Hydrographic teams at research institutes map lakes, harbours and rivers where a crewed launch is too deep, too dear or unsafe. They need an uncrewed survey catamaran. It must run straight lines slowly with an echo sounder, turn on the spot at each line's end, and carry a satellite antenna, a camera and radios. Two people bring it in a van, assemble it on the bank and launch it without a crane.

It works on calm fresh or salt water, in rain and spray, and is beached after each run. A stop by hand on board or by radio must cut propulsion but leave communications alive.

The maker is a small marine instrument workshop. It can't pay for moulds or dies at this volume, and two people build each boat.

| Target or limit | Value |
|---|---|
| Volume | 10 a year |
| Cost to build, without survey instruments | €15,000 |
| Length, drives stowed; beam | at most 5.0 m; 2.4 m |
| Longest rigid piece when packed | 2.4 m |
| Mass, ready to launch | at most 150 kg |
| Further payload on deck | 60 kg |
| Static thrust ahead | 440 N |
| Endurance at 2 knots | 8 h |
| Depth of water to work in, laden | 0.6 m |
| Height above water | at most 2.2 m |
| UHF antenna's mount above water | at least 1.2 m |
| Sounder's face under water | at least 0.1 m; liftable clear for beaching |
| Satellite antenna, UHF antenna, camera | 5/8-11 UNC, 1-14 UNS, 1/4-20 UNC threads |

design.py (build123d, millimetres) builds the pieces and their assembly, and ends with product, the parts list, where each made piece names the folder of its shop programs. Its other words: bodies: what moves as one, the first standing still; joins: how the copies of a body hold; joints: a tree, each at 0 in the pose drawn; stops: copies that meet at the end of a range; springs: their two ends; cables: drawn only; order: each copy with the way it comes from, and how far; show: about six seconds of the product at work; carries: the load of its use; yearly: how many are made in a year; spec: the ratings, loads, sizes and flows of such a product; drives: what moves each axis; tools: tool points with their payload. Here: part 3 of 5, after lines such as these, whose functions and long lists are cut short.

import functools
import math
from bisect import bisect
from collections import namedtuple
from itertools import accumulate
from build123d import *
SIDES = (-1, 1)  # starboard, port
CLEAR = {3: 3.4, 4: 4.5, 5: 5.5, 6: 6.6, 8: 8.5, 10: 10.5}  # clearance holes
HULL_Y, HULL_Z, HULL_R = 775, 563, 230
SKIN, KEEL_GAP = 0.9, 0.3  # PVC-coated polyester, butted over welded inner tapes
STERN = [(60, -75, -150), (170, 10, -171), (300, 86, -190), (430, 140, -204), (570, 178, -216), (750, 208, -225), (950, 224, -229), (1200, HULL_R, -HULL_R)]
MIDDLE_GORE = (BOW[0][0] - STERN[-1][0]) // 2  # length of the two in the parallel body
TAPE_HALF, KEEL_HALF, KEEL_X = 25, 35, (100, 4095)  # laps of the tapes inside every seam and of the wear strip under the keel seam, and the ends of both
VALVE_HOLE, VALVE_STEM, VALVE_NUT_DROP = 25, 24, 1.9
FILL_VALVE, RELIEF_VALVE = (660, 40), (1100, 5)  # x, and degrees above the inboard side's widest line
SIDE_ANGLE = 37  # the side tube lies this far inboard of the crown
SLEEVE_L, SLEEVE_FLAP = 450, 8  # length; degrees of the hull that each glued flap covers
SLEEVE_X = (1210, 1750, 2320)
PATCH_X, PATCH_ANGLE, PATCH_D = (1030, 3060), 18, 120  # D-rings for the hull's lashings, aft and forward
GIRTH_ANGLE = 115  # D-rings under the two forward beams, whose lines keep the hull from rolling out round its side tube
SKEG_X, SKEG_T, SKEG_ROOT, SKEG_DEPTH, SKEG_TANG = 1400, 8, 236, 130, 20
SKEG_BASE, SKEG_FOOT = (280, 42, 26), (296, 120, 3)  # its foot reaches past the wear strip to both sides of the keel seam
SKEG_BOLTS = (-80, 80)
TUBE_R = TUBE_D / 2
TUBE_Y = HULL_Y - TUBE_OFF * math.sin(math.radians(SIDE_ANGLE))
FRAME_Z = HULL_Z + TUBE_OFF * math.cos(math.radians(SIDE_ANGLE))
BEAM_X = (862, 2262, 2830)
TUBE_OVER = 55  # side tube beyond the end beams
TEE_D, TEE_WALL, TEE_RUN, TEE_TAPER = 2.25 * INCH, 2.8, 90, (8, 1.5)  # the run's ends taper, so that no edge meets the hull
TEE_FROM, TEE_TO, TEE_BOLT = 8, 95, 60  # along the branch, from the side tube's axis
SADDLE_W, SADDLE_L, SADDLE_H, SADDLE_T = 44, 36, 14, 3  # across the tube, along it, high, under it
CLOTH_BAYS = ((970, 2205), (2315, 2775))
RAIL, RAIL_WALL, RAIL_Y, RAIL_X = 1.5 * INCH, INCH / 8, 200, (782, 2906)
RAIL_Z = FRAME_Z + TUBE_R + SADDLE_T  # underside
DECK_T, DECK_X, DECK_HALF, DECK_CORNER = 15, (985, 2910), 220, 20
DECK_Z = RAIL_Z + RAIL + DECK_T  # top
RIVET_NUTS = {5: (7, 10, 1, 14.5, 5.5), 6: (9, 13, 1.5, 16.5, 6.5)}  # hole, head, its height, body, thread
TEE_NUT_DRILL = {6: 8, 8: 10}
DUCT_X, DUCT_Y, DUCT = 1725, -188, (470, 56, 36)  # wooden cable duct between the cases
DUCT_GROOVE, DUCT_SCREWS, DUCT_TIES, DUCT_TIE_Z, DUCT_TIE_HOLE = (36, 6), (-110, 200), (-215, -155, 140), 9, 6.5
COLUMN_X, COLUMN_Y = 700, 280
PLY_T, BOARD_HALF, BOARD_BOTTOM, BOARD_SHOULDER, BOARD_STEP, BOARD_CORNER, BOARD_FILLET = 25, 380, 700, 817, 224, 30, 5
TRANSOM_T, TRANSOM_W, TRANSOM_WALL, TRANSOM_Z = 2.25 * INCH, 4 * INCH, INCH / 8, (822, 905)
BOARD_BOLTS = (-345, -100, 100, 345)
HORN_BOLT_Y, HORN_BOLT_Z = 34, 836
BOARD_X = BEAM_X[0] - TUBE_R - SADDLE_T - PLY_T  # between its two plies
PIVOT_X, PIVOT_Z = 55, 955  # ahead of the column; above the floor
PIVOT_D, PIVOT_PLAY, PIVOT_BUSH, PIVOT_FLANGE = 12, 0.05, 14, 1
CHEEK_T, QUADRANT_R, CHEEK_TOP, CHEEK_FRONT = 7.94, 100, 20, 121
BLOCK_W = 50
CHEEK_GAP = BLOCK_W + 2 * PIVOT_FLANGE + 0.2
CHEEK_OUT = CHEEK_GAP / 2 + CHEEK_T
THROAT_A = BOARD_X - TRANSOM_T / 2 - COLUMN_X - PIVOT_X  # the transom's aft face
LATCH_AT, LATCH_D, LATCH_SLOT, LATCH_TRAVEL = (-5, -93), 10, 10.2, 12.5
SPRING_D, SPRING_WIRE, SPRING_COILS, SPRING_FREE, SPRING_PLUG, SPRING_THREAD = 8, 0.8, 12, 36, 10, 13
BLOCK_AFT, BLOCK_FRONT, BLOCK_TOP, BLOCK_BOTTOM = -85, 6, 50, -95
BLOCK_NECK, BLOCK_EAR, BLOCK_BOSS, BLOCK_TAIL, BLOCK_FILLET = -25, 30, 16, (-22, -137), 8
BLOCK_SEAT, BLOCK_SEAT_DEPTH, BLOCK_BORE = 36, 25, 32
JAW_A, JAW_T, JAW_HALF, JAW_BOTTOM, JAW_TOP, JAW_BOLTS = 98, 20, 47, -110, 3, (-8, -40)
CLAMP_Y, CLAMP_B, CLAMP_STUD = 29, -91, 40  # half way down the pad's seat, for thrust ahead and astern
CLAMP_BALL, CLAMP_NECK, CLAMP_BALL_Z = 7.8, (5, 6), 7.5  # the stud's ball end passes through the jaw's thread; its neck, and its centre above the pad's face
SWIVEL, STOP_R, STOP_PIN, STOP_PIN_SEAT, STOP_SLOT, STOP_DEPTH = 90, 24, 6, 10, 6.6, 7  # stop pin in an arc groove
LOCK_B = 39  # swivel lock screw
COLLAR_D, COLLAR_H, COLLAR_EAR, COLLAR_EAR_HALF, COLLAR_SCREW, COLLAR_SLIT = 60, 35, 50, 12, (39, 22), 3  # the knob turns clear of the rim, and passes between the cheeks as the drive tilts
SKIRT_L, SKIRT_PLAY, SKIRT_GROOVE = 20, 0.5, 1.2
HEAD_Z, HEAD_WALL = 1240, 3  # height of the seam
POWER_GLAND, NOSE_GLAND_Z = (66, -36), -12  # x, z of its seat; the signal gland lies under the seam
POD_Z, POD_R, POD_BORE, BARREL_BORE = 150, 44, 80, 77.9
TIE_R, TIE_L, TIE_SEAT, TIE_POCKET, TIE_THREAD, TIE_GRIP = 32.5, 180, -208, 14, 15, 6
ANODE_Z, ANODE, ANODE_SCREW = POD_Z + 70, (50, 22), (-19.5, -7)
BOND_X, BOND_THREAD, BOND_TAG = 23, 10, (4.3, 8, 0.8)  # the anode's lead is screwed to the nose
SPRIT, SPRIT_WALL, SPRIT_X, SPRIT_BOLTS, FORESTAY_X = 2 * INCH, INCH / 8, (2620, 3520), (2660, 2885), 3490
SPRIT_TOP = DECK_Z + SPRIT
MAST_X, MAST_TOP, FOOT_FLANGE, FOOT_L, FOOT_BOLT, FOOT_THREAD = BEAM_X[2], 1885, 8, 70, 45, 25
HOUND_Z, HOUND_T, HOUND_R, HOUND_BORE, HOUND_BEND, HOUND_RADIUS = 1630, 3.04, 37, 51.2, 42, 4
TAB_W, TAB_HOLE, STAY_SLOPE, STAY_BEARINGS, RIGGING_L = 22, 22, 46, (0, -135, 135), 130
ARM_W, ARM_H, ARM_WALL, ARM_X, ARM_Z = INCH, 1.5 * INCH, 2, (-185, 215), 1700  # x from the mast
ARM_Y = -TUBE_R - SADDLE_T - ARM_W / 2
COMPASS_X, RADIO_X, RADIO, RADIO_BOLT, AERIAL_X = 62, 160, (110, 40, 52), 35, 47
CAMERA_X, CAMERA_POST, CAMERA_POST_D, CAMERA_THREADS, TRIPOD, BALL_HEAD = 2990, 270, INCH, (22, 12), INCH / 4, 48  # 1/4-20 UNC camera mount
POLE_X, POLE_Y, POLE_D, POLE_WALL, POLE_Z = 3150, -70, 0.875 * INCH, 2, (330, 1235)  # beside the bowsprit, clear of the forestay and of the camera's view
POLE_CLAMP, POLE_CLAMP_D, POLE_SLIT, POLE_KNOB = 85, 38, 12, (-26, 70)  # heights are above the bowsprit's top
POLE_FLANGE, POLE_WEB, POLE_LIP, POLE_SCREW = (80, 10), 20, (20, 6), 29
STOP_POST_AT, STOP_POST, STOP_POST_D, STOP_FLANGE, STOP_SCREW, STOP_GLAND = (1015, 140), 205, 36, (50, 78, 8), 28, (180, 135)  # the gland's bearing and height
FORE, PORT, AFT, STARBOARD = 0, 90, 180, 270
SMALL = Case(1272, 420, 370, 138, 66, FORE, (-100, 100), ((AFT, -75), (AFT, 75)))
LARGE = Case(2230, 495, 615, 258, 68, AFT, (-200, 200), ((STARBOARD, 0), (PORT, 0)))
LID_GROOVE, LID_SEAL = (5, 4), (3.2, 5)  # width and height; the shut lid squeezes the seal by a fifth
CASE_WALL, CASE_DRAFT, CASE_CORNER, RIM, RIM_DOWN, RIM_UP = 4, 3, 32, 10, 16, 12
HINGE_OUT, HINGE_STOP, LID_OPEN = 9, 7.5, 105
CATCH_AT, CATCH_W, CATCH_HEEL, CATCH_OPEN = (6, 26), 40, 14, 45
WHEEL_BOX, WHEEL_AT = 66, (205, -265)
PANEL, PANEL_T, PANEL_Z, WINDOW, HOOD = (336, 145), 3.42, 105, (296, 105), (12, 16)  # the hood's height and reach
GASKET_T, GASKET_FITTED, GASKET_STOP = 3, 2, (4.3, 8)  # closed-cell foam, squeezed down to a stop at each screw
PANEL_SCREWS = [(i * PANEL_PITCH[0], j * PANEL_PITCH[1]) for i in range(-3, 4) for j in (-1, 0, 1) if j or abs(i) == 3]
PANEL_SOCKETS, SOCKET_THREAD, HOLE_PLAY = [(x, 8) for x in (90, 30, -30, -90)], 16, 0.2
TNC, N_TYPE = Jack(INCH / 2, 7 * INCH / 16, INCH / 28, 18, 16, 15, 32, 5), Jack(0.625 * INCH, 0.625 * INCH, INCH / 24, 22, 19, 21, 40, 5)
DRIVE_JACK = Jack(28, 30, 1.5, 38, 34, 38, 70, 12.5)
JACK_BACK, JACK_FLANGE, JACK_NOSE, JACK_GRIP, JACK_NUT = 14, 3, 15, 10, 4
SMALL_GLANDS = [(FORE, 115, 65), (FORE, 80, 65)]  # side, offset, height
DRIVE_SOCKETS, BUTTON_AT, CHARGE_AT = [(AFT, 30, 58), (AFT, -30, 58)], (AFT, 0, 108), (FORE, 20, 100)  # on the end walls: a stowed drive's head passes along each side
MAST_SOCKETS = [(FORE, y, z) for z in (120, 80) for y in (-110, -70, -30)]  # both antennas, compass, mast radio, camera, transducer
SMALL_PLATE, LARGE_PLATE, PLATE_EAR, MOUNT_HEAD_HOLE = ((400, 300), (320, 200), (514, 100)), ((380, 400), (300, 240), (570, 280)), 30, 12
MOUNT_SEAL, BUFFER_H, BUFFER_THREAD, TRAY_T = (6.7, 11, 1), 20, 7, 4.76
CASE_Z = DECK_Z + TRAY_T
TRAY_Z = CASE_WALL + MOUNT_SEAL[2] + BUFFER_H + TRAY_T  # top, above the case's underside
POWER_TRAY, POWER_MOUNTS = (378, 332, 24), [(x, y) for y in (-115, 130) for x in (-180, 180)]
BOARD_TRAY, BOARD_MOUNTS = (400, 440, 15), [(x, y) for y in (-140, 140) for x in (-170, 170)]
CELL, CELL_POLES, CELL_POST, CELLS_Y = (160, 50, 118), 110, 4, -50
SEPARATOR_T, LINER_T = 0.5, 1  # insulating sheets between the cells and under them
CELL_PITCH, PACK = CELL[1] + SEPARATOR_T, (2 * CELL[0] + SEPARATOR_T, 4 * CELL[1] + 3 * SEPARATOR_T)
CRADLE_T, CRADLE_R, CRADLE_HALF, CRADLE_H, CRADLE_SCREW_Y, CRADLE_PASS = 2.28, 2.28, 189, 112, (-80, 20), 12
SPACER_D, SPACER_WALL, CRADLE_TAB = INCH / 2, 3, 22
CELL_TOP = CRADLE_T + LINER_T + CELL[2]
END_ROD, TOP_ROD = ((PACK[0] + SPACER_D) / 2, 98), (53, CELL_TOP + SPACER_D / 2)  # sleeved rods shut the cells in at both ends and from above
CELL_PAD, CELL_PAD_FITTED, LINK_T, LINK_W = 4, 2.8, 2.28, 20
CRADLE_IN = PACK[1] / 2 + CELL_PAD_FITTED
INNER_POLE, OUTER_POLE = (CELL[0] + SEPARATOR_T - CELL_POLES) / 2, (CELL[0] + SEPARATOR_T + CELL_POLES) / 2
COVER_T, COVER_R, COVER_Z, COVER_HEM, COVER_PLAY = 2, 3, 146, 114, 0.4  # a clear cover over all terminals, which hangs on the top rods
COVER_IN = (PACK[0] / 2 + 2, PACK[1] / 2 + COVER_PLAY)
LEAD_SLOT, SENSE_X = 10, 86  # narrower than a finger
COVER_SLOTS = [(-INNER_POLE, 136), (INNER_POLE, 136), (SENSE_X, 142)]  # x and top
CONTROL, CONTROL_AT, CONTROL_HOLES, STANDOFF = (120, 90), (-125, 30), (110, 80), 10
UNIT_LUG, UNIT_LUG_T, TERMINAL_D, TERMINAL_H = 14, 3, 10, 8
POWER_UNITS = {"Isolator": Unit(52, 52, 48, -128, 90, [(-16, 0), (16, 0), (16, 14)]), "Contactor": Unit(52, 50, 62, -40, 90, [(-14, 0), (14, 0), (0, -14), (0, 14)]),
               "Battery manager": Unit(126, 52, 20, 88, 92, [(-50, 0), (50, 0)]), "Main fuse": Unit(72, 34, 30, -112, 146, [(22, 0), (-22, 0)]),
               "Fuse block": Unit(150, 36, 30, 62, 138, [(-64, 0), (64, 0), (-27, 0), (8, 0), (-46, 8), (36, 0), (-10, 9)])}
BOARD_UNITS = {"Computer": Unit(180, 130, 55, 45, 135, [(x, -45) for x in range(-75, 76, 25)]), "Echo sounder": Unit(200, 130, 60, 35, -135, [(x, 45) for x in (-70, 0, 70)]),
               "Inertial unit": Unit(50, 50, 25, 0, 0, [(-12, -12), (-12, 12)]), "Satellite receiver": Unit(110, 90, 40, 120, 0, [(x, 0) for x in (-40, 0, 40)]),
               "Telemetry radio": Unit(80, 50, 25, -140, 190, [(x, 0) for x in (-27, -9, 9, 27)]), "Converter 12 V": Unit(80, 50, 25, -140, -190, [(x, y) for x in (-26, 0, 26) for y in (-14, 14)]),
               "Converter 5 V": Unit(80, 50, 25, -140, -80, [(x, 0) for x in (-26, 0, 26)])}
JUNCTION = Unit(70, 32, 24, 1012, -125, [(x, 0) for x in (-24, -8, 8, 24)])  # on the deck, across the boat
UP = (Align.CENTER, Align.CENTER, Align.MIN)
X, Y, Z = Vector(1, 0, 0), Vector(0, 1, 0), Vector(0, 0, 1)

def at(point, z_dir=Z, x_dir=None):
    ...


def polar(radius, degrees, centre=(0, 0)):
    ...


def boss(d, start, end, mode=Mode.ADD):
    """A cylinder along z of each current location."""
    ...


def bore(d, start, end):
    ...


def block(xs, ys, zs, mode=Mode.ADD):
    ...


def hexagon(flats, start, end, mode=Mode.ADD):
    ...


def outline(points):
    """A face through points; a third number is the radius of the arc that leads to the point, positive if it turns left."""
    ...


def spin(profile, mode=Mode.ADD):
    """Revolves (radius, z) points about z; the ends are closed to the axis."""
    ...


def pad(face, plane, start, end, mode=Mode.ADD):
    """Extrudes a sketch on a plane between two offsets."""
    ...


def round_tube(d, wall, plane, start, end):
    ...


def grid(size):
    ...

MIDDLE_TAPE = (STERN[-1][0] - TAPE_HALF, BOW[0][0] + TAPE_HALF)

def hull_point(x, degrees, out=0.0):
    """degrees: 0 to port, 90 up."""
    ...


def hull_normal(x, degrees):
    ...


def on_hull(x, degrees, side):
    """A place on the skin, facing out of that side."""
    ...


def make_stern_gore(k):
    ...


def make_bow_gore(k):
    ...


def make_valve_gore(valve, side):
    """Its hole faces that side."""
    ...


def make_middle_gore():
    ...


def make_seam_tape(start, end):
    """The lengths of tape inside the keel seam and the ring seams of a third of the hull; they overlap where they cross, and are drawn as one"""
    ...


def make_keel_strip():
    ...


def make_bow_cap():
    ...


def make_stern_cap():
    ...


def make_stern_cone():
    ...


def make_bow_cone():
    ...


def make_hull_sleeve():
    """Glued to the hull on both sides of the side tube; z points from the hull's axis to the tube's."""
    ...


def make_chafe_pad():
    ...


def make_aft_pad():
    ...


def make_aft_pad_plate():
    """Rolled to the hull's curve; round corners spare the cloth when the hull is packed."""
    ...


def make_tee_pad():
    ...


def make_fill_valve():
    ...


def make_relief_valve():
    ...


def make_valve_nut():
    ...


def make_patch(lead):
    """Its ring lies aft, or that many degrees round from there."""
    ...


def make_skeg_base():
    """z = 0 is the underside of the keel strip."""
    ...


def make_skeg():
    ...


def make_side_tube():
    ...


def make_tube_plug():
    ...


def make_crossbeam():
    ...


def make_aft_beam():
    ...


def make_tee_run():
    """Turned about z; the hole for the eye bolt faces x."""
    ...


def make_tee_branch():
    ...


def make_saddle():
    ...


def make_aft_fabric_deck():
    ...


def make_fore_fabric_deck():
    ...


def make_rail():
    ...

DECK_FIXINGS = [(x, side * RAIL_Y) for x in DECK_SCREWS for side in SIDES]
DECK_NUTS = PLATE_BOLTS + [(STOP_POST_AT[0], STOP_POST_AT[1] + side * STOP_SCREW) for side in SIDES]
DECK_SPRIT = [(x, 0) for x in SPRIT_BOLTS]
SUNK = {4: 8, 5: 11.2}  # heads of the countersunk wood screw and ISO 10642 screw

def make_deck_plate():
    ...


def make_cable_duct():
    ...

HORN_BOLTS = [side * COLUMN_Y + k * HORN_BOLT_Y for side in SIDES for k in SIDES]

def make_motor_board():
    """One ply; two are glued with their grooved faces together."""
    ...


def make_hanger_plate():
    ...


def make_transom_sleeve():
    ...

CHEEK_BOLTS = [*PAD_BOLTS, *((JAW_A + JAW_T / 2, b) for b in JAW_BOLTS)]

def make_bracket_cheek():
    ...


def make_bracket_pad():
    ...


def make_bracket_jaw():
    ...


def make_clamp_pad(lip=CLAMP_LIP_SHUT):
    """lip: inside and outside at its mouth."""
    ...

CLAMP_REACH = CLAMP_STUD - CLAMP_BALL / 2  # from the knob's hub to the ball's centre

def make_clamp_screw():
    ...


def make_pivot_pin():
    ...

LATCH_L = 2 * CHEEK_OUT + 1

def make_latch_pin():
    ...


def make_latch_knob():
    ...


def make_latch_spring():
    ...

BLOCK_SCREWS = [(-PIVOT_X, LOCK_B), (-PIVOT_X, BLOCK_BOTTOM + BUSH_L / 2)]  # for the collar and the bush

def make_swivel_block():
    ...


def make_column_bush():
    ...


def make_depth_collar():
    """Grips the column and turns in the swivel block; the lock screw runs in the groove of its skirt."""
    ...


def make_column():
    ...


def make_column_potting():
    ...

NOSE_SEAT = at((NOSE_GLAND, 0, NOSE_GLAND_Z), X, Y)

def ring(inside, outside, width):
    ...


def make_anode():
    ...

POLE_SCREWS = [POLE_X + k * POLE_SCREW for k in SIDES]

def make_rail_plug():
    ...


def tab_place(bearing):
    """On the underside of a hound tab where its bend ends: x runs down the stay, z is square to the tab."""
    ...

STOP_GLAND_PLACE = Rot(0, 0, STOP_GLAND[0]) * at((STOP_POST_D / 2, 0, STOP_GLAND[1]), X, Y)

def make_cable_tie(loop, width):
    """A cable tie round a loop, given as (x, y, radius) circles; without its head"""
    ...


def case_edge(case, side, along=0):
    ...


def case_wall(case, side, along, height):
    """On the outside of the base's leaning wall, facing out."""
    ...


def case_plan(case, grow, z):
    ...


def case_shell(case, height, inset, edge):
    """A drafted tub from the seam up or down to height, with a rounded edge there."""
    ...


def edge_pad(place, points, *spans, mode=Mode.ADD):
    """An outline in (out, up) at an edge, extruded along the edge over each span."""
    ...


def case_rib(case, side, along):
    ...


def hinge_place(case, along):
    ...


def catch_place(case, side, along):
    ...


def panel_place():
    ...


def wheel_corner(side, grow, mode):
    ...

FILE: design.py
def case_base(case, fittings, mounts):
    """fittings: the thread of each gland or socket, and its place on a wall."""
    ledge = polar(HINGE_STOP, -LID_OPEN)
    with BuildPart() as room:
        add(case_shell(case, CASE_WALL, CASE_WALL, 6))
        for side in SIDES * (case is LARGE):
            wheel_corner(side, CASE_WALL, Mode.SUBTRACT)
    with BuildPart() as base:
        add(case_shell(case, 0, 0, 10))
        extrude(case_plan(case, RIM, case.depth), RIM_DOWN, dir=-Z)
        for side in (FORE, AFT):
            for k in SIDES:
                case_rib(case, side, k * (case.width / 2 - (45 if case is SMALL else 90)))
        for side, along in case.latches:
            for k in SIDES:
                edge_pad(case_edge(case, side, along + k * (CATCH_W / 2 + 4)), [(8, -2), (8, -45), (-15, -62), (-13, -2)], (-3, 3))
        for along in case.hinges:
            edge_pad(hinge_place(case, along), [polar(-9, 90 - LID_OPEN, ledge), polar(16, 90 - LID_OPEN, ledge), (13, -17), (-23, -45), (-21, -5)], (-35, 35))
            edge_pad(hinge_place(case, along), [(7, 0), (-7, 0, 7), (-10, -8), (7, -11)], (-35, -20.5), (20.5, 35))
            with Locations(hinge_place(case, along) * Rot(90, 0, 0)):
                bore(5, -35, 35)
        if case is LARGE:
            with Locations(panel_place()):
                block((-WINDOW[0] / 2, WINDOW[0] / 2), (-WINDOW[1] / 2, WINDOW[1] / 2), (-10, 1), Mode.SUBTRACT)
                with Locations(*PANEL_SCREWS):
                    bore(CLEAR[4], -10, 1)
            for k in SIDES:
                edge_pad(case_edge(case, STARBOARD, k * 68), [(12, -20), (12, -48), (-14, -58), (-12, -14)], (-7, 7))  # lugs of the handle
                wheel_corner(k, 0, Mode.SUBTRACT)
        add(room.part, mode=Mode.SUBTRACT)
        for d, place in fittings:
            with Locations(case_wall(case, *place)):
                bore(d + HOLE_PLAY, -10, 1)
        with Locations(*mounts):
            bore(CLEAR[6], 0, CASE_WALL)
    return base.part


def make_small_case():
    return case_base(SMALL, [*((12, p) for p in SMALL_GLANDS), *((DRIVE_JACK.wall, p) for p in DRIVE_SOCKETS), (SOCKET_THREAD, BUTTON_AT), (SOCKET_THREAD, CHARGE_AT)], POWER_MOUNTS)


def make_large_case():
    return case_base(LARGE, zip((TNC.wall, N_TYPE.wall, *[SOCKET_THREAD] * 4), MAST_SOCKETS), BOARD_MOUNTS)


def case_lid(case):
    top = case.depth + case.lid
    rest = (CATCH_AT[0] + CATCH_HEEL) * math.sin(math.radians(CATCH_OPEN))  # the open latch's heel lies here
    with BuildPart() as lid:
        add(case_shell(case, top - 3, 0, 16))
        extrude(case_plan(case, RIM, case.depth), RIM_UP, dir=Z)
        with BuildSketch(Plane.XY.offset(top - 4)):
            with GridLocations(0, case.width / 2, 1, 2):
                RectangleRounded(case.length - 60, 44, 10)
        extrude(amount=4)
        for along in case.hinges:
            edge_pad(hinge_place(case, along), [(-7, 0), (7, 0, 7), (HINGE_STOP, 3), (HINGE_STOP, 16), (-22, 30), (-22, 1)], (-20, 20))
            with Locations(hinge_place(case, along) * Rot(90, 0, 0)):
                bore(5.2, -20, 20)
        for side, along in case.latches:
            place = catch_place(case, side, along)
            edge_pad(place, [(6, -16), (6, 8), (-20, 20), (-20, -16)], (-CATCH_W / 2 - 7, -CATCH_W / 2 - 0.5), (CATCH_W / 2 + 0.5, CATCH_W / 2 + 7))
            edge_pad(place, [(-rest, -16), (-rest, 16), (-20, 16), (-20, -16)], (-CATCH_W / 2 - 1, CATCH_W / 2 + 1))
            with Locations(place * Rot(90, 0, 0)):
                bore(4, -CATCH_W, CATCH_W)
        add(case_shell(case, top - 3 - CASE_WALL, CASE_WALL, 12), mode=Mode.SUBTRACT)
        add(rim_band(case, *LID_GROOVE), mode=Mode.SUBTRACT)
    return lid.part


def rim_band(case, width, height):
    """A ring that hangs from the floor of the lid's groove."""
    with BuildPart() as band:
        extrude(case_plan(case, 3 + width / 2, case.depth + LID_GROOVE[1]), height, dir=-Z)
        extrude(case_plan(case, 3 - width / 2, case.depth + LID_GROOVE[1]), height, dir=-Z, mode=Mode.SUBTRACT)
    return band.part


def lid_seal(case):
    return rim_band(case, *LID_SEAL)


def make_case_latch():
    """Hangs from its pin in the lid and hooks under the base's rim."""
    r, rim = CATCH_AT[0], -CATCH_AT[1] - RIM_DOWN
    with BuildPart() as latch:
        edge_pad(Location(), [(-r, CATCH_HEEL), (-r, rim), (-r - 5, rim), (-r - 5, rim - 3), (-r, rim - 8), (-2, -74), (5, -76), (r, -30), (r, 6), (0, CATCH_HEEL)], (-CATCH_W / 2, CATCH_W / 2))
        with Locations(Rot(90, 0, 0)):
            bore(4.2, -CATCH_W, CATCH_W)
    return latch.part


def make_case_handle():
    with BuildPart() as handle:
        with BuildSketch(Plane.YZ.offset(-8)):
            with Locations((0, -40)):
                RectangleRounded(190, 160, 34)
                RectangleRounded(150, 112, 14, mode=Mode.SUBTRACT)
            with Locations((0, -22)):
                Rectangle(200, 100, align=(Align.CENTER, Align.MIN), mode=Mode.SUBTRACT)
        extrude(amount=20)
        chamfer(handle.faces().sort_by(Axis.X)[-1].edges(), 4)
    return handle.part


def make_wheel_housing():
    with BuildPart() as housing:
        Box(WHEEL_BOX, WHEEL_BOX, WHEEL_BOX, align=UP)
        fillet(housing.edges().filter_by(Axis.X).group_by(Axis.Y)[0].sort_by(Axis.Z)[0], 22)
        with Locations(at((0, -8, 30), X)):
            bore(62, -15, 15)
            boss(8, -15, 15)
    return housing.part


def make_case_wheel():
    with BuildPart() as wheel:
        spin([(25, -14), (29, -10, 4), (29, 10), (25, 14, 4)])
        bore(8, -14, 14)
    return wheel.part


def panel_outline():
    """It reaches up past the gasket to carry the hood."""
    with BuildSketch() as plan:
        with Locations((0, HOOD[0] / 2)):
            RectangleRounded(PANEL[0], PANEL[1] + HOOD[0], 3)
        with Locations(*PANEL_SCREWS):
            Circle(CLEAR[4] / 2, mode=Mode.SUBTRACT)
        with Locations(*PANEL_SOCKETS):
            Circle((SOCKET_THREAD + HOLE_PLAY) / 2, mode=Mode.SUBTRACT)
    return plan.face()


def window_outline(holes=0):
    with BuildSketch() as plan:
        RectangleRounded(*PANEL, 6)
        RectangleRounded(*WINDOW, 3, mode=Mode.SUBTRACT)
        if holes:
            with Locations(*PANEL_SCREWS):
                Circle(holes / 2, mode=Mode.SUBTRACT)
    return plan.face()


def make_connector_panel():
    with BuildPart() as panel:
        pad(panel_outline(), Plane.XY, 0, PANEL_T)
    return panel.part


def make_panel_hood():
    with BuildPart() as hood:
        block((-PANEL[0] / 2, PANEL[0] / 2), (-HOOD[0] / 2, HOOD[0] / 2), (-HOOD[1] / 2, HOOD[1] / 2))
    return hood.part


GASKET_HOLE = GASKET_STOP[1] + HOLE_PLAY


def make_panel_gasket():
    with BuildPart() as gasket:
        pad(window_outline(GASKET_HOLE), Plane.XY, 0, GASKET_T)
    return gasket.part


def make_panel_frame():
    """Backs the case's wall from inside, and takes the panel's screws"""
    with BuildPart() as frame:
        pad(window_outline(4), Plane.XY, 0, TRAY_T)
    return frame.part


def plate_outline(plate, mounts):
    size, window, bolts = plate
    with BuildSketch() as plan:
        RectangleRounded(*size, 15)
        with GridLocations(0, bolts[1], 1, 2):
            SlotCenterToCenter(bolts[0], PLATE_EAR)
        RectangleRounded(*window, 15, mode=Mode.SUBTRACT)
        with Locations(*mounts, *grid(bolts)):
            Circle(CLEAR[6] / 2, mode=Mode.SUBTRACT)
    return plan.face()


def case_plate(plate, mounts):
    with BuildPart() as base:
        pad(plate_outline(plate, mounts), Plane.XY, 0, TRAY_T)
    return base.part


def make_small_case_plate():
    return case_plate(SMALL_PLATE, POWER_MOUNTS)


def make_large_case_plate():
    return case_plate(LARGE_PLATE, BOARD_MOUNTS)


# ======== Inside the cases

def unit_screws(units):
    return [(x + k * (length + UNIT_LUG) / 2, y) for length, _, _, x, y, _ in units.values() for k in SIDES]


CRADLE_SCREWS = [(x, y) for x, _ in POWER_MOUNTS[:2] for y in CRADLE_SCREW_Y]
CONTROL_POSTS = [(CONTROL_AT[0] + x, CONTROL_AT[1] + y) for x, y in grid(CONTROL_HOLES)]
POWER_TAPS = {4: unit_screws(POWER_UNITS)}
BOARD_TAPS = {4: unit_screws(BOARD_UNITS), 3: CONTROL_POSTS}


def tray_outline(size, mounts):
    with BuildSketch() as plan:
        RectangleRounded(*size)
        with Locations(*mounts):
            Circle(CLEAR[6] / 2, mode=Mode.SUBTRACT)
    return plan.face()


def tray(size, mounts, taps):
    with BuildPart() as plate:
        pad(tray_outline(size, mounts), Plane.XY, 0, TRAY_T)
        for d, places in taps.items():
            with Locations(*places):
                bore(d, 0, TRAY_T)
    return plate.part

def make_power_tray():
    return tray(POWER_TRAY, POWER_MOUNTS + CRADLE_SCREWS, POWER_TAPS)


def make_board_tray():
    return tray(BOARD_TRAY, BOARD_MOUNTS, BOARD_TAPS)


CRADLE_HOLES = {d: [(x, y - CELLS_Y) for x, y in places] for d, places in ((CLEAR[6], CRADLE_SCREWS), (CRADLE_PASS, POWER_MOUNTS[:2]))}


def make_battery_cradle():
    inner, outer, t, r = CRADLE_IN, CRADLE_IN + CRADLE_T, CRADLE_T, CRADLE_R
    with BuildPart() as cradle:
        pad(outline([(-outer, CRADLE_H), (-outer, r + t), (r - inner, 0, r + t), (inner - r, 0), (outer, r + t, r + t), (outer, CRADLE_H),
                     (inner, CRADLE_H), (inner, r + t), (inner - r, t, -r), (r - inner, t), (-inner, r + t, -r), (-inner, CRADLE_H)]), Plane.YZ, -CRADLE_HALF, CRADLE_HALF)
        with Locations(*grid((2 * TOP_ROD[0], inner + outer))):
            block((-CRADLE_TAB / 2, CRADLE_TAB / 2), (-t / 2, t / 2), (CRADLE_H, TOP_ROD[1] + CRADLE_TAB / 2))
        for d, places in CRADLE_HOLES.items():
            with Locations(*places):
                bore(d, 0, t)
        with Locations(*(at((k * x, 0, z), Y) for x, z in (END_ROD, TOP_ROD) for k in SIDES)):
            bore(CLEAR[6], -outer, outer)
    return cradle.part


def make_cradle_spacer():
    with BuildPart() as spacer:
        round_tube(SPACER_D, SPACER_WALL, Plane.XY, -CRADLE_IN, CRADLE_IN)
    return spacer.part


CELL_PAD_SIZE, SEPARATOR, DIVIDER = (PACK[0], CRADLE_H - 2 * CRADLE_R - CRADLE_T), (CELL[0], CELL[2]), (PACK[1], CELL[2] + CELL_POST)


def sheet(size, thickness):
    with BuildPart() as flat:
        Box(*size, thickness, align=UP)
    return flat.part


def make_cell_pad():
    return sheet(CELL_PAD_SIZE, CELL_PAD)


def liner_outline():
    """Its holes lie round the heads of the cradle's screws."""
    with BuildSketch() as plan:
        Rectangle(2 * CRADLE_HALF, PACK[1])
        with Locations(*(p for places in CRADLE_HOLES.values() for p in places)):
            Circle(CRADLE_PASS / 2, mode=Mode.SUBTRACT)
    return plan.face()


def make_cradle_liner():
    with BuildPart() as liner:
        pad(liner_outline(), Plane.XY, 0, LINER_T)
    return liner.part


def make_cell_separator():
    return sheet(SEPARATOR, SEPARATOR_T)


def make_cell_divider():
    return sheet(DIVIDER, SEPARATOR_T)


COVER_FLAT, COVER_HOLE = [v - COVER_R for v in COVER_IN], SPACER_D + COVER_PLAY


def make_terminal_cover():
    """z = 0 is the cradle's underside."""
    r, t, low = COVER_R, COVER_T, COVER_Z - COVER_R
    with BuildPart() as cover:
        for plane, half, along in ((Plane.XZ, *COVER_FLAT), (Plane.YZ, *COVER_FLAT[::-1])):
            pad(outline([(half + r, COVER_HEM), (half + r + t, COVER_HEM), (half + r + t, low), (half, COVER_Z + t, r + t), (-half, COVER_Z + t), (-half - r - t, low, r + t), (-half - r - t, COVER_HEM),
                         (-half - r, COVER_HEM), (-half - r, low), (-half, COVER_Z, -r), (half, COVER_Z), (half + r, low, -r)]), plane, -along, along)
        with Locations(*(at((k * TOP_ROD[0], 0, TOP_ROD[1]), Y) for k in SIDES)):
            bore(COVER_HOLE, -CRADLE_IN, CRADLE_IN)
        for x, top in COVER_SLOTS:
            block((x - LEAD_SLOT / 2, x + LEAD_SLOT / 2), (0, CRADLE_IN), (COVER_HEM, top), Mode.SUBTRACT)
    return cover.part


def make_cell():
    with BuildPart() as cell:
        Box(*CELL, align=UP)
        fillet(cell.edges().filter_by(Axis.Z), 3)
        with Locations(*((k * CELL_POLES / 2, 0, CELL[2]) for k in SIDES)):
            boss(16, 0, CELL_POST)
            bore(6, CELL_POST - 10, CELL_POST)
        with Locations((0, 0, CELL[2])):
            bore(14, -1, 0)  # burst disc
    return cell.part


def link_outline():
    with BuildSketch() as plan:
        SlotCenterToCenter(CELL_PITCH, LINK_W)
        with GridLocations(CELL_PITCH, 0, 2, 1):
            Circle(CLEAR[6] / 2, mode=Mode.SUBTRACT)
    return plan.face()


def make_cell_link():
    with BuildPart() as link:
        pad(link_outline(), Plane.XY, 0, LINK_T)
    return link.part


def make_cable_lug():
    with BuildPart() as lug:
        boss(14, 0, LINK_T)
        block((-5, 5), (0, 13), (0, LINK_T))
        with Locations(at((0, 10, 5.5), Y)):
            boss(11, 0, 14)
            bore(8.2, 3, 14)
        bore(6.4, 0, LINK_T)
    return lug.part


UNITS = {**POWER_UNITS, **BOARD_UNITS, "Junction box": JUNCTION}


def make_unit(name):
    """A bought unit with a lug at each end."""
    length, width, height, _, _, terminals = UNITS[name]
    with BuildPart() as unit:
        if name == "Contactor":
            boss(width, 0, height)
        else:
            Box(length, width, height, align=UP)
            fillet(unit.edges().filter_by(Axis.Z), 4)
        Box(length + 2 * UNIT_LUG, min(width - 10, 30), UNIT_LUG_T, align=UP)
        with GridLocations(length + UNIT_LUG, 0, 2, 1):
            bore(CLEAR[4], 0, UNIT_LUG_T)
        if name in ("Computer", "Converter 12 V", "Converter 5 V", "Battery manager"):  # cooling fins
            with GridLocations(0, 10, 1, width // 10 - 1):
                block((-length, length), (-3, 3), (height - 6, height), Mode.SUBTRACT)
        with Locations(*terminals):
            boss(TERMINAL_D, height - 6, height + TERMINAL_H)
        if name == "Isolator":
            block((-4, 4), (-22, 22), (height, height + 20))
    return unit.part


def make_rubber_mount():
    with BuildPart() as mount:
        spin([(10, 0), (10, 2), (9, BUFFER_H / 2), (10, BUFFER_H - 2), (10, BUFFER_H)])
        bore(6, 0, BUFFER_THREAD)
        bore(6, BUFFER_H - BUFFER_THREAD, BUFFER_H)
    return mount.part


def make_standoff():
    with BuildPart() as standoff:
        hexagon(5.5, 0, STANDOFF)
        boss(3, -6, 0)
        bore(3, STANDOFF - 6, STANDOFF)
    return standoff.part


# ======== Standard parts

CAP_HEADS = {3: (5.5, 2.5), 4: (7, 3), 5: (8.5, 4), 6: (10, 5), 8: (13, 6), 10: (16, 8)}  # head, key
BUTTON_HEADS = {3: (5.7, 1.65, 2), 4: (7.6, 2.2, 2.5), 5: (9.5, 2.75, 3), 6: (10.5, 3.3, 4)}  # head, height, key
NUTS = {5: (8, 4.7, 6.2), 6: (10, 5.2, 7), 8: (13, 6.8, 9.2), 10: (16, 8.4, 11.4)}  # flats, hexagon, over the insert
WASHERS = {4: (4.3, 12, 1), 6: (6.4, 18, 1.6), 8: (8.4, 24, 2), 10: (10.5, 20, 2)}  # M4, M6 and M8 are the large series
SPRING_WASHER = (6.8, 11.8, 1.6)
NYLON_WASHER = (4.3, 9, 0.8)
GLANDS = {12: (15, 19, 6.5, (15, 2.8)), 20: (25, 27, 13, (26, 5))}  # flats, height, bore, and the lock nut's flats and height: brass for M12, nylon for M20
GLAND_POCKET = GLANDS[12][3][0] + 0.4


def shank(d, length):
    return [(d / 2 - 0.5, -length), (d / 2, 0.5 - length), (d / 2, 0)]


@functools.cache
def make_cap_screw(d, length):
    head, key = CAP_HEADS[d]
    with BuildPart() as screw:
        spin([*shank(d, length), (head / 2, 0), (head / 2, 0.9 * d), (head / 2 - 0.1 * d, d)])
        hexagon(key, 0.45 * d, d, Mode.SUBTRACT)
    return screw.part


@functools.cache
def make_button_screw(d, length):
    head, height, key = BUTTON_HEADS[d]
    with BuildPart() as screw:
        spin([*shank(d, length), (head / 2, 0), (head / 2, 0.15 * height), (0.62 * key, height, 0.6 * head)])
        hexagon(key, 0.4 * height, height, Mode.SUBTRACT)
    return screw.part


@functools.cache
def make_hex_bolt(d, length):
    with BuildPart() as bolt:
        spin(shank(d, length))
        hexagon(NUTS[d][0], 0, 5.3)
    return bolt.part


def make_sunk_screw(d, length):
    sunk = (SUNK[d] - d) / 2
    with BuildPart() as screw:
        spin([*shank(d, length)[:2], (d / 2, -sunk), (SUNK[d] / 2, 0)])
        hexagon(3, -2, 0, Mode.SUBTRACT)
    return screw.part


def cross_recess(d, top):
    for turn in (0, 90):
        with Locations(Rot(0, 0, turn)):
            block((-d / 2, d / 2), (-0.4, 0.4), (top - d / 2.5, top), Mode.SUBTRACT)


def make_wood_screw(d, length):
    with BuildPart() as screw:
        spin([(0.15, -length), (d / 2, 1.2 * d - length), (d / 2, (d - SUNK[d]) / 2), (SUNK[d] / 2, 0)])
        cross_recess(d, 0)
    return screw.part


@functools.cache
def make_tapping_screw(d, length):
    with BuildPart() as screw:
        spin([(0.1 * d, -length), (d / 2, 0.8 * d - length), (d / 2, 0), (0.95 * d, 0), (0.95 * d, 0.48 * d), (0.64 * d, 0.83 * d)])
        cross_recess(d, 0.83 * d)
    return screw.part


def make_set_screw(d, length):
    with BuildPart() as screw:
        spin(shank(d, length))
        hexagon(d / 2, -0.45 * d, 0, Mode.SUBTRACT)
    return screw.part


@functools.cache
def make_nut(d, locking=True):
    flats, height, over = NUTS[d]
    with BuildPart() as nut:
        hexagon(flats, 0, height)
        if locking:
            spin([(0.47 * flats, height), (0.4 * flats, over)])
        bore(d, 0, over)
    return nut.part


def make_dome_nut():
    with BuildPart() as nut:
        spin([(5.9, 0), (5.9, 1), (3.8, 2), (3.8, 7.2), (0, 11, 3.8)])
        hexagon(NUTS[5][0], 0, 5)
        bore(5, 0, TIE_GRIP + 1.5)
    return nut.part


def make_washer(d):
    return ring(*WASHERS[d])


def make_dowel(d, length):
    edge = min(0.4, d / 10)
    with BuildPart() as dowel:
        spin([(d / 2 - edge, 0), (d / 2, edge), (d / 2, length - edge), (d / 2 - edge, length)])
    return dowel.part


def make_threaded_rod(d, length):
    with BuildPart() as rod:
        boss(d, -length, 0)
    return rod.part


def make_rivet_nut(d):
    """As set in a wall of 1/8 inch."""
    hole, head, height, body, thread_l = RIVET_NUTS[d]
    with BuildPart() as nut:
        spin([(hole / 2, -body), (hole / 2, 0), (head / 2, 0), (head / 2, height)])
        boss(1.35 * hole, -RAIL_WALL - 1.5, -RAIL_WALL)
        bore(d, -body, height)
        bore(0.8 * hole, thread_l - body, height)
    return nut.part


def make_eye_nut():
    with BuildPart() as eye:
        spin([(10, 0), (10, 3), (7, 8.5)])
        with Locations(at((0, 0, 19), Y)):
            Torus(14, 3.8)
        bore(8, 0, 14)
    return eye.part


def make_tee_nut(d, height, flange, t):
    """Without the prongs that bite into the plywood"""
    with BuildPart() as nut:
        spin([(TEE_NUT_DRILL[d] / 2 - 0.1, t - height), (TEE_NUT_DRILL[d] / 2 - 0.1, 0), (flange / 2, 0), (flange / 2, t)])
        bore(d, -height, t)
    return nut.part


def make_eye_bolt(length):
    with BuildPart() as eye:
        spin([*shank(8, length), (10, 0), (10, 3), (7, 6)])
        with Locations(at((0, 0, 19), Y)):
            Torus(14, 3.8)
    return eye.part


def make_star_knob(d, height, hub, thread, stud):
    with BuildPart() as knob:
        with BuildSketch(Plane.XY.offset(height / 2)):
            Circle(d / 2)
            with PolarLocations(0.56 * d, 7):
                Circle(0.15 * d, mode=Mode.SUBTRACT)
        extrude(amount=height / 2)
        spin([*shank(thread, stud), (hub / 2, 0), (hub / 2, height / 2)])
    return knob.part


def make_pivot_bush():
    with BuildPart() as bush:
        spin([(PIVOT_BUSH / 2 - 0.3, -11), (PIVOT_BUSH / 2, -10.2), (PIVOT_BUSH / 2, 0), (10, 0), (10, PIVOT_FLANGE)])
        bore(PIVOT_D, -11, PIVOT_FLANGE)
    return bush.part


def make_gland(d):
    flats, height, cable, _ = GLANDS[d]
    with BuildPart() as gland:
        spin([(d / 2, -10), (d / 2, 0.65 * height), (0.48 * flats, 0.65 * height), (cable / 2 + 1, height, 0.45 * flats)])
        hexagon(flats, 0, 5)
        hexagon(flats, 6.5, 0.65 * height)
        bore(cable, -10, height)
    return gland.part


def lock_nut(d, flats, height):
    with BuildPart() as nut:
        hexagon(flats, 0, height)
        bore(d, 0, height)
    return nut.part


def make_gland_nut(d):
    return lock_nut(d, *GLANDS[d][3])


def make_panel_socket():
    """The M12 sockets and plugs differ only in their keys and contacts, which are not drawn"""
    with BuildPart() as socket:
        spin([(8, -15), (8, 0), (10, 0), (10, 4)])
        bore(12, -5, 4)
        bore(7, -15, -10)
    return socket.part


def make_socket_cap():
    with BuildPart() as cap:
        spin([(6, -8), (6, 0), (9, 0), (9, 7), (8, 8)])
    return cap.part


PLUG_TURN, PLUG_ARM = 22, 30  # angled cable plug: height of its arm, and its length along x


def make_cable_plug():
    with BuildPart() as plug:
        spin([(6, -8), (6, 0), (10, 0), (10, 11), (9, 12), (9, PLUG_TURN + 8), (6, PLUG_TURN + 11)])
        with Locations(at((0, 0, PLUG_TURN), X)):
            boss(15, 0, PLUG_ARM)
            bore(6.5, PLUG_ARM - 12, PLUG_ARM)
    return plug.part


STRAIGHT_PLUG = 44


def make_straight_plug():
    with BuildPart() as plug:
        spin([(6, -8), (6, 0), (10, 0), (10, 11), (9, 12), (9, STRAIGHT_PLUG - 8), (6, STRAIGHT_PLUG)])
        bore(6.5, STRAIGHT_PLUG - 12, STRAIGHT_PLUG)
    return plug.part


def make_jack(jack):
    with BuildPart() as socket:
        spin([(jack.wall / 2, -JACK_BACK), (jack.wall / 2, 0), (jack.flange / 2, 0), (jack.flange / 2, JACK_FLANGE), (jack.nose / 2, JACK_FLANGE), (jack.nose / 2, JACK_NOSE)])
        bore(jack.cable + 1, -JACK_BACK, 5 - JACK_BACK)
    return socket.part


def make_jack_nut(jack):
    return lock_nut(jack.wall, jack.flats, JACK_NUT)


def make_jack_plug(jack):
    """z = 0 lies on the socket's nose."""
    r, end = jack.plug / 2, jack.length - JACK_GRIP
    with BuildPart() as plug:
        spin([(r, -JACK_GRIP), (r, 6), (0.8 * r, 8), (0.8 * r, end - 8), (jack.cable / 2 + 2, end)])
        bore(jack.nose, -JACK_GRIP, 0)
        bore(jack.cable + 0.5, end - 12, end)
    return plug.part


# ======== Places

FLIP = Rot(180, 0, 0)
HULLS = [Pos(0, side * HULL_Y, HULL_Z) for side in SIDES]
SLEEVES = [hull * Rot(side * SIDE_ANGLE, 0, 0) * Pos(x, 0, 0) for hull, side in zip(HULLS, SIDES) for x in SLEEVE_X]
TEE_PADS = [hull * Rot(side * SIDE_ANGLE, 0, 0) * Pos(x, 0, 0) for hull, side in zip(HULLS, SIDES) for x in BEAM_X[1:]]
VALVES = [[hull * on_hull(*valve, -side) for hull, side in zip(HULLS, SIDES)] for valve in (FILL_VALVE, RELIEF_VALVE)]
PATCHES = [hull * at(hull_point(x, turn), hull_normal(x, turn), hull_point(x + 1, turn) - hull_point(x, turn)) * Pos(0, 0, -HULL_R)
           for x in PATCH_X for hull, turn in zip(HULLS, (90 + side * PATCH_ANGLE for side in SIDES))]
GIRTHS = [hull * Rot(side * GIRTH_ANGLE, 0, 0) * Pos(x, 0, 0) * Rot(0, 0, 90 + 90 * side) for hull, side in zip(HULLS, SIDES) for x in BEAM_X[1:]]
KEELS = [hull * Pos(SKEG_X, 0, -HULL_R - SKIN) for hull in HULLS]
SKEG_PINS = [keel * at((x, 0, SKEG_TANG / 2 - SKEG_BASE[2]), Y, X) for keel in KEELS for x in SKEG_BOLTS]
TEES = [Pos(x, side * TUBE_Y, FRAME_Z) * Rot(0, 0, 90 + 90 * side) for x in BEAM_X for side in SIDES]
CORNER_TEES, STAY_TEES = TEES[:2] + TEES[4:], TEES[2:4]
TUBE_ENDS = [at((x + way * TUBE_OVER, side * TUBE_Y, FRAME_Z), X * way, Z) for x, way in ((BEAM_X[0], -1), (BEAM_X[2], 1)) for side in SIDES]
# where a bolt crosses a beam between two saddles: z runs along the bolt, x along the beam
CROSSINGS = [at((x, side * RAIL_Y, FRAME_Z), Z, Y) for side in SIDES for x in BEAM_X] + [at((BEAM_X[0], y, FRAME_Z), -X, Y) for y in BOARD_BOLTS]
SADDLE_BACK, ON_SADDLE = TUBE_R + SADDLE_T, at((0, 0, 0), X, Y)
EYE_CROSSINGS, NUT_CROSSINGS = CROSSINGS[1:3] + CROSSINGS[4:6], CROSSINGS[0:6:3] + CROSSINGS[6:]
HANGERS = [Pos(BOARD_X, side * RAIL_Y, 0) for side in SIDES]
HORN_PINS = [at((BOARD_X, y, HORN_BOLT_Z), -X) for y in HORN_BOLTS]

DRIVES = [Pos(COLUMN_X, side * COLUMN_Y, 0) for side in SIDES]
BRACKETS = [drive * at((PIVOT_X, 0, PIVOT_Z), -Y, X) for drive in DRIVES]
CLAMPS = [bracket * at((THROAT_A + TRANSOM_T, CLAMP_B, k * CLAMP_Y), X) for bracket in BRACKETS for k in SIDES]
COLLARS = [drive * Pos(0, 0, PIVOT_Z + BLOCK_TOP) for drive in DRIVES]
HEADS = [drive * Pos(0, 0, HEAD_Z) for drive in DRIVES]
PODS = [drive * at((0, 0, POD_Z), X, Z) for drive in DRIVES]
EARS = [*(collar * at((COLLAR_SCREW[0], 0, COLLAR_SCREW[1]), -Y, X) for collar in COLLARS), at((POLE_X, POLE_Y + POLE_KNOB[0], SPRIT_TOP + POLE_KNOB[1]), -X, Y)]
BONDS = [pod * at((POD_R, 0, BOND_X), X) for pod in PODS]
LOCK_STUD = 12

SPRIT_Z = DECK_Z + SPRIT / 2
MAST = Pos(MAST_X, 0, 0)
RIGGING = [MAST * Pos(0, 0, HOUND_Z) * tab_place(bearing) * Pos(TAB_HOLE, 0, HOUND_T / 2) for bearing in STAY_BEARINGS]
STAY_EYES = [Pos(FORESTAY_X, 0, SPRIT_TOP), *(tee * Pos(0, TEE_BOLT, TEE_D / 2) * Rot(0, 0, -side * 45) for tee, side in zip(STAY_TEES, SIDES))]
ARM = MAST * Pos(0, ARM_Y, ARM_Z)
ARM_TOP = ARM * Pos(0, 0, ARM_H / 2)
MAST_RADIO = ARM * Pos(RADIO_X, -ARM_W / 2, 0)
MAST_LEAD, MAST_LEADS = 5, (-86, -73, -60, -47)  # diameter and bearings of the cables up the mast
CAMERA = Pos(CAMERA_X, 0, SPRIT_TOP + CAMERA_POST + BALL_HEAD)
POLE = Pos(POLE_X, POLE_Y, 0)
POLE_FEET = [at((x, -SPRIT / 2 - POLE_FLANGE[1], SPRIT_Z), -Y) for x in POLE_SCREWS]
POST = Pos(*STOP_POST_AT, DECK_Z)
POST_FEET = [POST * Pos(0, side * STOP_SCREW, STOP_FLANGE[2]) for side in SIDES]
DUCT_PLACE = Pos(DUCT_X, DUCT_Y, DECK_Z)
SIGNAL_D, SIGNAL_Z = 6, DUCT[2] - DUCT_GROOVE[1] + 3
TIE_LOW, TIE_HIGH = DUCT_TIE_Z + 2.65, DUCT[2] - 0.45  # drawn up in its hole and down on the cables
DUCT_LOOP = [(side * DUCT[1] / 2, z, 0.5) for side, z in ((1, TIE_LOW), (1, TIE_HIGH), (-1, TIE_HIGH), (-1, TIE_LOW))]

CASES = [Pos(case.x, 0, CASE_Z) for case in (SMALL, LARGE)]
HINGES = [place * hinge_place(case, along) for case, place in zip((SMALL, LARGE), CASES) for along in case.hinges]
CATCHES = [place * catch_place(case, *latch) for case, place in zip((SMALL, LARGE), CASES) for latch in case.latches]
WALL_GLANDS, DRIVE_JACKS = ([CASES[0] * case_wall(SMALL, *p) for p in places] for places in (SMALL_GLANDS, DRIVE_SOCKETS))
FORE_SOCKETS = [CASES[1] * case_wall(LARGE, *p) for p in MAST_SOCKETS]
HEAD_GLANDS = [head * at((POWER_GLAND[0], 0, POWER_GLAND[1]), -Z, X) for head in HEADS]
SMALL_GLAND_SEATS = [*(head * NOSE_SEAT for head in HEADS), POST * STOP_GLAND_PLACE, *WALL_GLANDS]
PANEL_SEAT = CASES[1] * panel_place()
PANEL_FACE = PANEL_SEAT * Pos(0, 0, GASKET_FITTED + PANEL_T)
SOCKETS = [PANEL_FACE * Pos(x, y, 0) for x, y in PANEL_SOCKETS]
BUTTON_SOCKET, CHARGE_SOCKET = (CASES[0] * case_wall(SMALL, *p) for p in (BUTTON_AT, CHARGE_AT))
WALL_SOCKETS = [CHARGE_SOCKET, BUTTON_SOCKET, *FORE_SOCKETS[2:]]
PLUGS = [socket * Pos(0, 0, 4) * Rot(0, 0, turn) for socket, turn in zip(SOCKETS, (-45, -60, -90, -90))]
WHEELS = [CASES[1] * Pos(side * WHEEL_AT[0], WHEEL_AT[1], 0) for side in SIDES]
TRAYS = [place * Pos(0, 0, TRAY_Z) for place in CASES]
SEATS = {name: tray_top * Pos(unit.x, unit.y, 0) for tray_top, units in zip(TRAYS, (POWER_UNITS, BOARD_UNITS)) for name, unit in units.items()}
SEATS["Junction box"] = Pos(JUNCTION.x, JUNCTION.y, DECK_Z) * Rot(0, 0, 90)
CRADLE = TRAYS[0] * Pos(0, CELLS_Y, 0)
CELL_ROWS, CELL_X = [(k - 1.5) * CELL_PITCH for k in range(4)], (CELL[0] + SEPARATOR_T) / 2
CELL_MIDDLE, POLE_TOP = CRADLE * Pos(0, 0, CELL_TOP - CELL[2] / 2), CRADLE * Pos(0, 0, CELL_TOP + CELL_POST)
LINKS = [POLE_TOP * Pos(0, CELL_ROWS[0], 0),
         *(POLE_TOP * Pos(side * x, y, 0) * Rot(0, 0, 90) for side in SIDES for x, y in ((OUTER_POLE, -CELL_PITCH), (INNER_POLE, 0), (OUTER_POLE, CELL_PITCH)))]
LUGS = [POLE_TOP * Pos(side * INNER_POLE, CELL_ROWS[3], 0) for side in SIDES]
ROD_L = 230
CRADLE_RODS = [CRADLE * at((k * x, 0, z), Y) for x, z in (END_ROD, TOP_ROD) for k in SIDES]
TERMINALS = [POLE_TOP * Pos(side * x, y, LINK_T) for side in SIDES for x in (INNER_POLE, OUTER_POLE) for y in CELL_ROWS]


def lift(places, z):
    return [place * Pos(0, 0, z) for place in places]


def under(places, z):
    """That far down z, and turned over."""
    return [place * Pos(0, 0, -z) * FLIP for place in places]


def each(places, *offsets):
    return [place * offset for place in places for offset in offsets]


def copies(piece, places):
    return [place * piece for place in places]


if __name__ == "__main__":
    assembly = Compound(children=[
        *copies(make_stern_gore(0), HULLS),  # Stern gore A
        *copies(make_stern_gore(1), HULLS),  # Stern gore B
        *copies(make_stern_gore(2), HULLS),  # Stern gore C
        *copies(make_stern_gore(3), HULLS),  # Stern gore D
        HULLS[0] * make_valve_gore(FILL_VALVE, 1),  # Starboard fill gore-1
        HULLS[1] * make_valve_gore(FILL_VALVE, -1),  # Port fill gore-1
        *copies(make_stern_gore(5), HULLS),  # Stern gore E
        HULLS[0] * make_valve_gore(RELIEF_VALVE, 1),  # Starboard relief gore-1
        HULLS[1] * make_valve_gore(RELIEF_VALVE, -1),  # Port relief gore-1
        *copies(make_middle_gore(), each(HULLS, *(Pos(STERN[-1][0] + k * MIDDLE_GORE, 0, 0) for k in range(2)))),  # Middle gore
        *copies(make_bow_gore(0), HULLS),  # Bow gore A
        *copies(make_bow_gore(1), HULLS),  # Bow gore B
        *copies(make_bow_gore(2), HULLS),  # Bow gore C
        *copies(make_bow_gore(3), HULLS),  # Bow gore D
        *copies(make_bow_gore(4), HULLS),  # Bow gore E
        *copies(make_bow_gore(5), HULLS),  # Bow gore F
        *copies(make_seam_tape(KEEL_X[0], MIDDLE_TAPE[0]), HULLS),  # Stern tape
        *copies(make_seam_tape(*MIDDLE_TAPE), HULLS),  # Middle tape
        *copies(make_seam_tape(MIDDLE_TAPE[1], KEEL_X[1]), HULLS),  # Bow tape
        *copies(make_keel_strip(), HULLS),  # Keel strip
        *copies(make_bow_cone(), HULLS),  # Bow cone
        *copies(make_stern_cone(), HULLS),  # Stern cone
        *copies(make_bow_cap(), HULLS),  # Bow cap
        *copies(make_stern_cap(), HULLS),  # Stern cap
        *copies(make_fill_valve(), VALVES[0]),  # Fill valve
        *copies(make_relief_valve(), VALVES[1]),  # Relief valve
        *copies(make_valve_nut(), under(VALVES[0] + VALVES[1], VALVE_NUT_DROP)),  # Valve nut
        *copies(make_chafe_pad(), each(SLEEVES[1:3] + SLEEVES[4:], Pos(SLEEVE_L / 2, 0, 0))),  # Chafe pad
        *copies(make_aft_pad(), each(SLEEVES[::3], Pos(SLEEVE_L / 2, 0, 0))),  # Aft pad
        *copies(make_aft_pad_plate(), each(SLEEVES[::3], Pos(SLEEVE_L / 2, 0, 0))),  # Aft pad plate
        *copies(make_tee_pad(), TEE_PADS),  # Tee pad
        *copies(make_hull_sleeve(), SLEEVES),  # Hull sleeve
        *copies(make_patch(0), PATCHES),  # Lashing patch
        *copies(make_patch(90), GIRTHS),  # Girth patch
        *copies(make_skeg_base(), KEELS),  # Skeg base
        *copies(make_skeg(), each(KEELS, at((0, SKEG_T / 2, -SKEG_BASE[2]), -Y, X))),  # Skeg
        *copies(make_cap_screw(6, 50), lift(SKEG_PINS, SKEG_BASE[1] / 2)),  # Skeg bolt
        *copies(make_nut(6), under(SKEG_PINS, SKEG_BASE[1] / 2)),  # Skeg nut

        *copies(make_side_tube(), [Pos(0, side * TUBE_Y, FRAME_Z) for side in SIDES]),  # Side tube
        *copies(make_tube_plug(), TUBE_ENDS),  # Tube plug
        *copies(make_tee_run(), each(TEES, at((0, 0, 0), X, Z))),  # Tee run
        *copies(make_tee_branch(), TEES),  # Tee branch
        Pos(BEAM_X[0], 0, FRAME_Z) * make_aft_beam(),  # Aft beam-1
        *copies(make_crossbeam(), [Pos(x, 0, FRAME_Z) for x in BEAM_X[1:]]),  # Crossbeam
        *copies(make_hex_bolt(8, 70), each(CORNER_TEES, Pos(0, TEE_BOLT, TEE_D / 2))),  # Tee bolt
        *copies(make_nut(8), under(each(TEES, Pos(0, TEE_BOLT, 0)), TEE_D / 2)),  # Tee bolt nut
        *copies(make_eye_bolt(20), lift(CORNER_TEES, TEE_D / 2) + STAY_EYES[:1]),  # Short eye bolt
        *copies(make_eye_bolt(70), STAY_EYES[1:]),  # Stay eye bolt
        Pos(CLOTH_BAYS[0][0], 0, FRAME_Z) * make_aft_fabric_deck(),  # Aft fabric deck-1
        Pos(CLOTH_BAYS[1][0], 0, FRAME_Z) * make_fore_fabric_deck(),  # Fore fabric deck-1
        *copies(make_saddle(), each(CROSSINGS, ON_SADDLE) + each(CROSSINGS, FLIP * ON_SADDLE)),  # Saddle
        *copies(make_rail(), [Pos(0, side * RAIL_Y, RAIL_Z + RAIL / 2) for side in SIDES]),  # Rail
        *copies(make_rail_plug(), [at((x, side * RAIL_Y, RAIL_Z + RAIL / 2), X * way, Y) for side in SIDES for x, way in zip(RAIL_X, SIDES)]),  # Rail plug
        *copies(make_rivet_nut(5), [Pos(*p, RAIL_Z + RAIL) for p in DECK_FIXINGS]),  # Rail rivet nut
        *copies(make_cap_screw(8, 75), lift(CROSSINGS[:6], SADDLE_BACK + RAIL_WALL)),  # Rail bolt
        *copies(make_motor_board(), [at((BOARD_X - k * PLY_T, 0, 0), X * k, Y * k) for k in SIDES]),  # Motor board
        *copies(make_washer(8), lift(CROSSINGS[6:], SADDLE_BACK + 2 * PLY_T)),  # Motor board washer
        *copies(make_hex_bolt(8, 130), lift(CROSSINGS[6:], SADDLE_BACK + 2 * PLY_T + WASHERS[8][2])),  # Motor board bolt
        *copies(make_washer(8), under(CROSSINGS, SADDLE_BACK)),  # Saddle washer
        *copies(make_nut(8), under(NUT_CROSSINGS, SADDLE_BACK + WASHERS[8][2])),  # Saddle nut
        *copies(make_eye_nut(), under(EYE_CROSSINGS, SADDLE_BACK + WASHERS[8][2])),  # Girth eye nut
        *copies(make_hanger_plate(), lift(HANGERS, RAIL_Z + RAIL_WALL) + lift(HANGERS, BOARD_BOTTOM - CHEEK_T)),  # Hanger plate
        *copies(make_hex_bolt(8, 140), under(HANGERS, CHEEK_T - BOARD_BOTTOM)),  # Hanger bolt
        *copies(make_nut(8), lift(HANGERS, RAIL_Z + RAIL_WALL + CHEEK_T)),  # Hanger nut
        *copies(make_transom_sleeve(), [Pos(BOARD_X, side * COLUMN_Y, 0) for side in SIDES]),  # Transom sleeve

        *copies(make_cap_screw(6, 70), lift(HORN_PINS, TRANSOM_T / 2)),  # Transom bolt
        *copies(make_nut(6), under(HORN_PINS, TRANSOM_T / 2)),  # Transom nut
        Pos(0, 0, DECK_Z) * make_deck_plate(),  # Deck plate-1
        *copies(make_sunk_screw(5, 30), [Pos(*p, DECK_Z) for p in DECK_FIXINGS]),  # Deck screw
        *copies(make_tee_nut(6, 12, 19, 1.3), under([Pos(*p, DECK_Z) for p in DECK_NUTS], DECK_T)),  # Deck tee nut
        *copies(make_tee_nut(8, 11, 22, 1.5), under([Pos(*p, DECK_Z) for p in DECK_SPRIT], DECK_T)),  # Bowsprit tee nut
        DUCT_PLACE * make_cable_duct(),  # Cable duct-1
        *copies(make_wood_screw(4, 40), [DUCT_PLACE * Pos(x, 0, DUCT[2] - DUCT_GROOVE[1]) for x in DUCT_SCREWS]),  # Duct screw
        *copies(make_cable_tie(DUCT_LOOP, 4.8), [DUCT_PLACE * at((x, 0, 0), X, Y) for x in DUCT_TIES]),  # Duct cable tie

        *copies(make_bracket_cheek(), each(BRACKETS, Pos(0, 0, CHEEK_GAP / 2), Pos(0, 0, -CHEEK_OUT))),  # Bracket cheek
        *copies(make_bracket_pad(), BRACKETS),  # Bracket pad
        *copies(make_bracket_jaw(), each(BRACKETS, at((JAW_A, 0, 0), X, -Z))),  # Bracket jaw
        *copies(make_cap_screw(8, 80), each(BRACKETS, *(Pos(*p, CHEEK_OUT) for p in CHEEK_BOLTS))),  # Cheek bolt
        *copies(make_nut(8), each(BRACKETS, *(Pos(*p, -CHEEK_OUT) * FLIP for p in CHEEK_BOLTS))),  # Cheek nut
        *copies(make_clamp_pad(), CLAMPS),  # Clamp pad
        *copies(make_clamp_screw(), lift(CLAMPS, CLAMP_BALL_Z + CLAMP_REACH)),  # Clamp screw
        *copies(make_pivot_pin(), lift(BRACKETS, -CHEEK_OUT)),  # Pivot pin
        *copies(make_washer(10), lift(BRACKETS, CHEEK_OUT)),  # Pivot washer
        *copies(make_nut(10), lift(BRACKETS, CHEEK_OUT + WASHERS[10][2])),  # Pivot nut
        *copies(make_swivel_block(), BRACKETS),  # Swivel block
        *copies(make_pivot_bush(), each(BRACKETS, Pos(0, 0, BLOCK_W / 2), FLIP * Pos(0, 0, BLOCK_W / 2))),  # Pivot bush
        *copies(make_column_bush(), lift(DRIVES, PIVOT_Z + BLOCK_BOTTOM)),  # Column bush
        *copies(make_set_screw(6, 8), each(BRACKETS, Pos(*BLOCK_SCREWS[1], BLOCK_W / 2))),  # Bush screw
        *copies(make_dowel(STOP_PIN, 16), each(COLLARS, Pos(-STOP_R, 0, -STOP_PIN_SEAT))),  # Swivel stop pin
        *copies(make_latch_pin(), each(BRACKETS, Pos(*LATCH_AT, -LATCH_L / 2))),  # Latch pin
        *copies(make_latch_knob(), each(BRACKETS, Pos(*LATCH_AT, LATCH_L / 2))),  # Latch knob
        *copies(make_latch_spring(), each(BRACKETS, at((LATCH_AT[0], BLOCK_TAIL[1] + SPRING_PLUG, 0), Y))),  # Latch spring
        *copies(make_set_screw(10, SPRING_PLUG), each(BRACKETS, at((LATCH_AT[0], BLOCK_TAIL[1], 0), -Y))),  # Spring plug
        *copies(make_star_knob(32, 21, 12, 6, LOCK_STUD), each(BRACKETS, Pos(-PIVOT_X, LOCK_B, (BLOCK_SEAT - SKIRT_PLAY) / 2 - SKIRT_GROOVE + LOCK_STUD))),  # Swivel lock screw
        *copies(make_depth_collar(), COLLARS),  # Depth collar
        *copies(make_star_knob(32, 13, 12, 6, 30), lift(EARS, COLLAR_EAR_HALF)),  # Collar screw
        *copies(make_nut(6, False), under(EARS, COLLAR_EAR_HALF - 5)),  # Collar nut

        *copies(make_column(), DRIVES),  # Column
        *copies(make_column_potting(), HEADS),  # Column potting
        *copies(make_anode(), lift(DRIVES, ANODE_Z)),  # Anode
        *copies(make_cap_screw(5, 20), each(DRIVES, at((*ANODE_SCREW, ANODE_Z + ANODE[1] / 2), -Y))),  # Anode screw
        *copies(ring(*BOND_TAG), BONDS),  # Anode tag
        *copies(make_button_screw(4, 8), lift(BONDS, BOND_TAG[2])),  # Anode tag screw
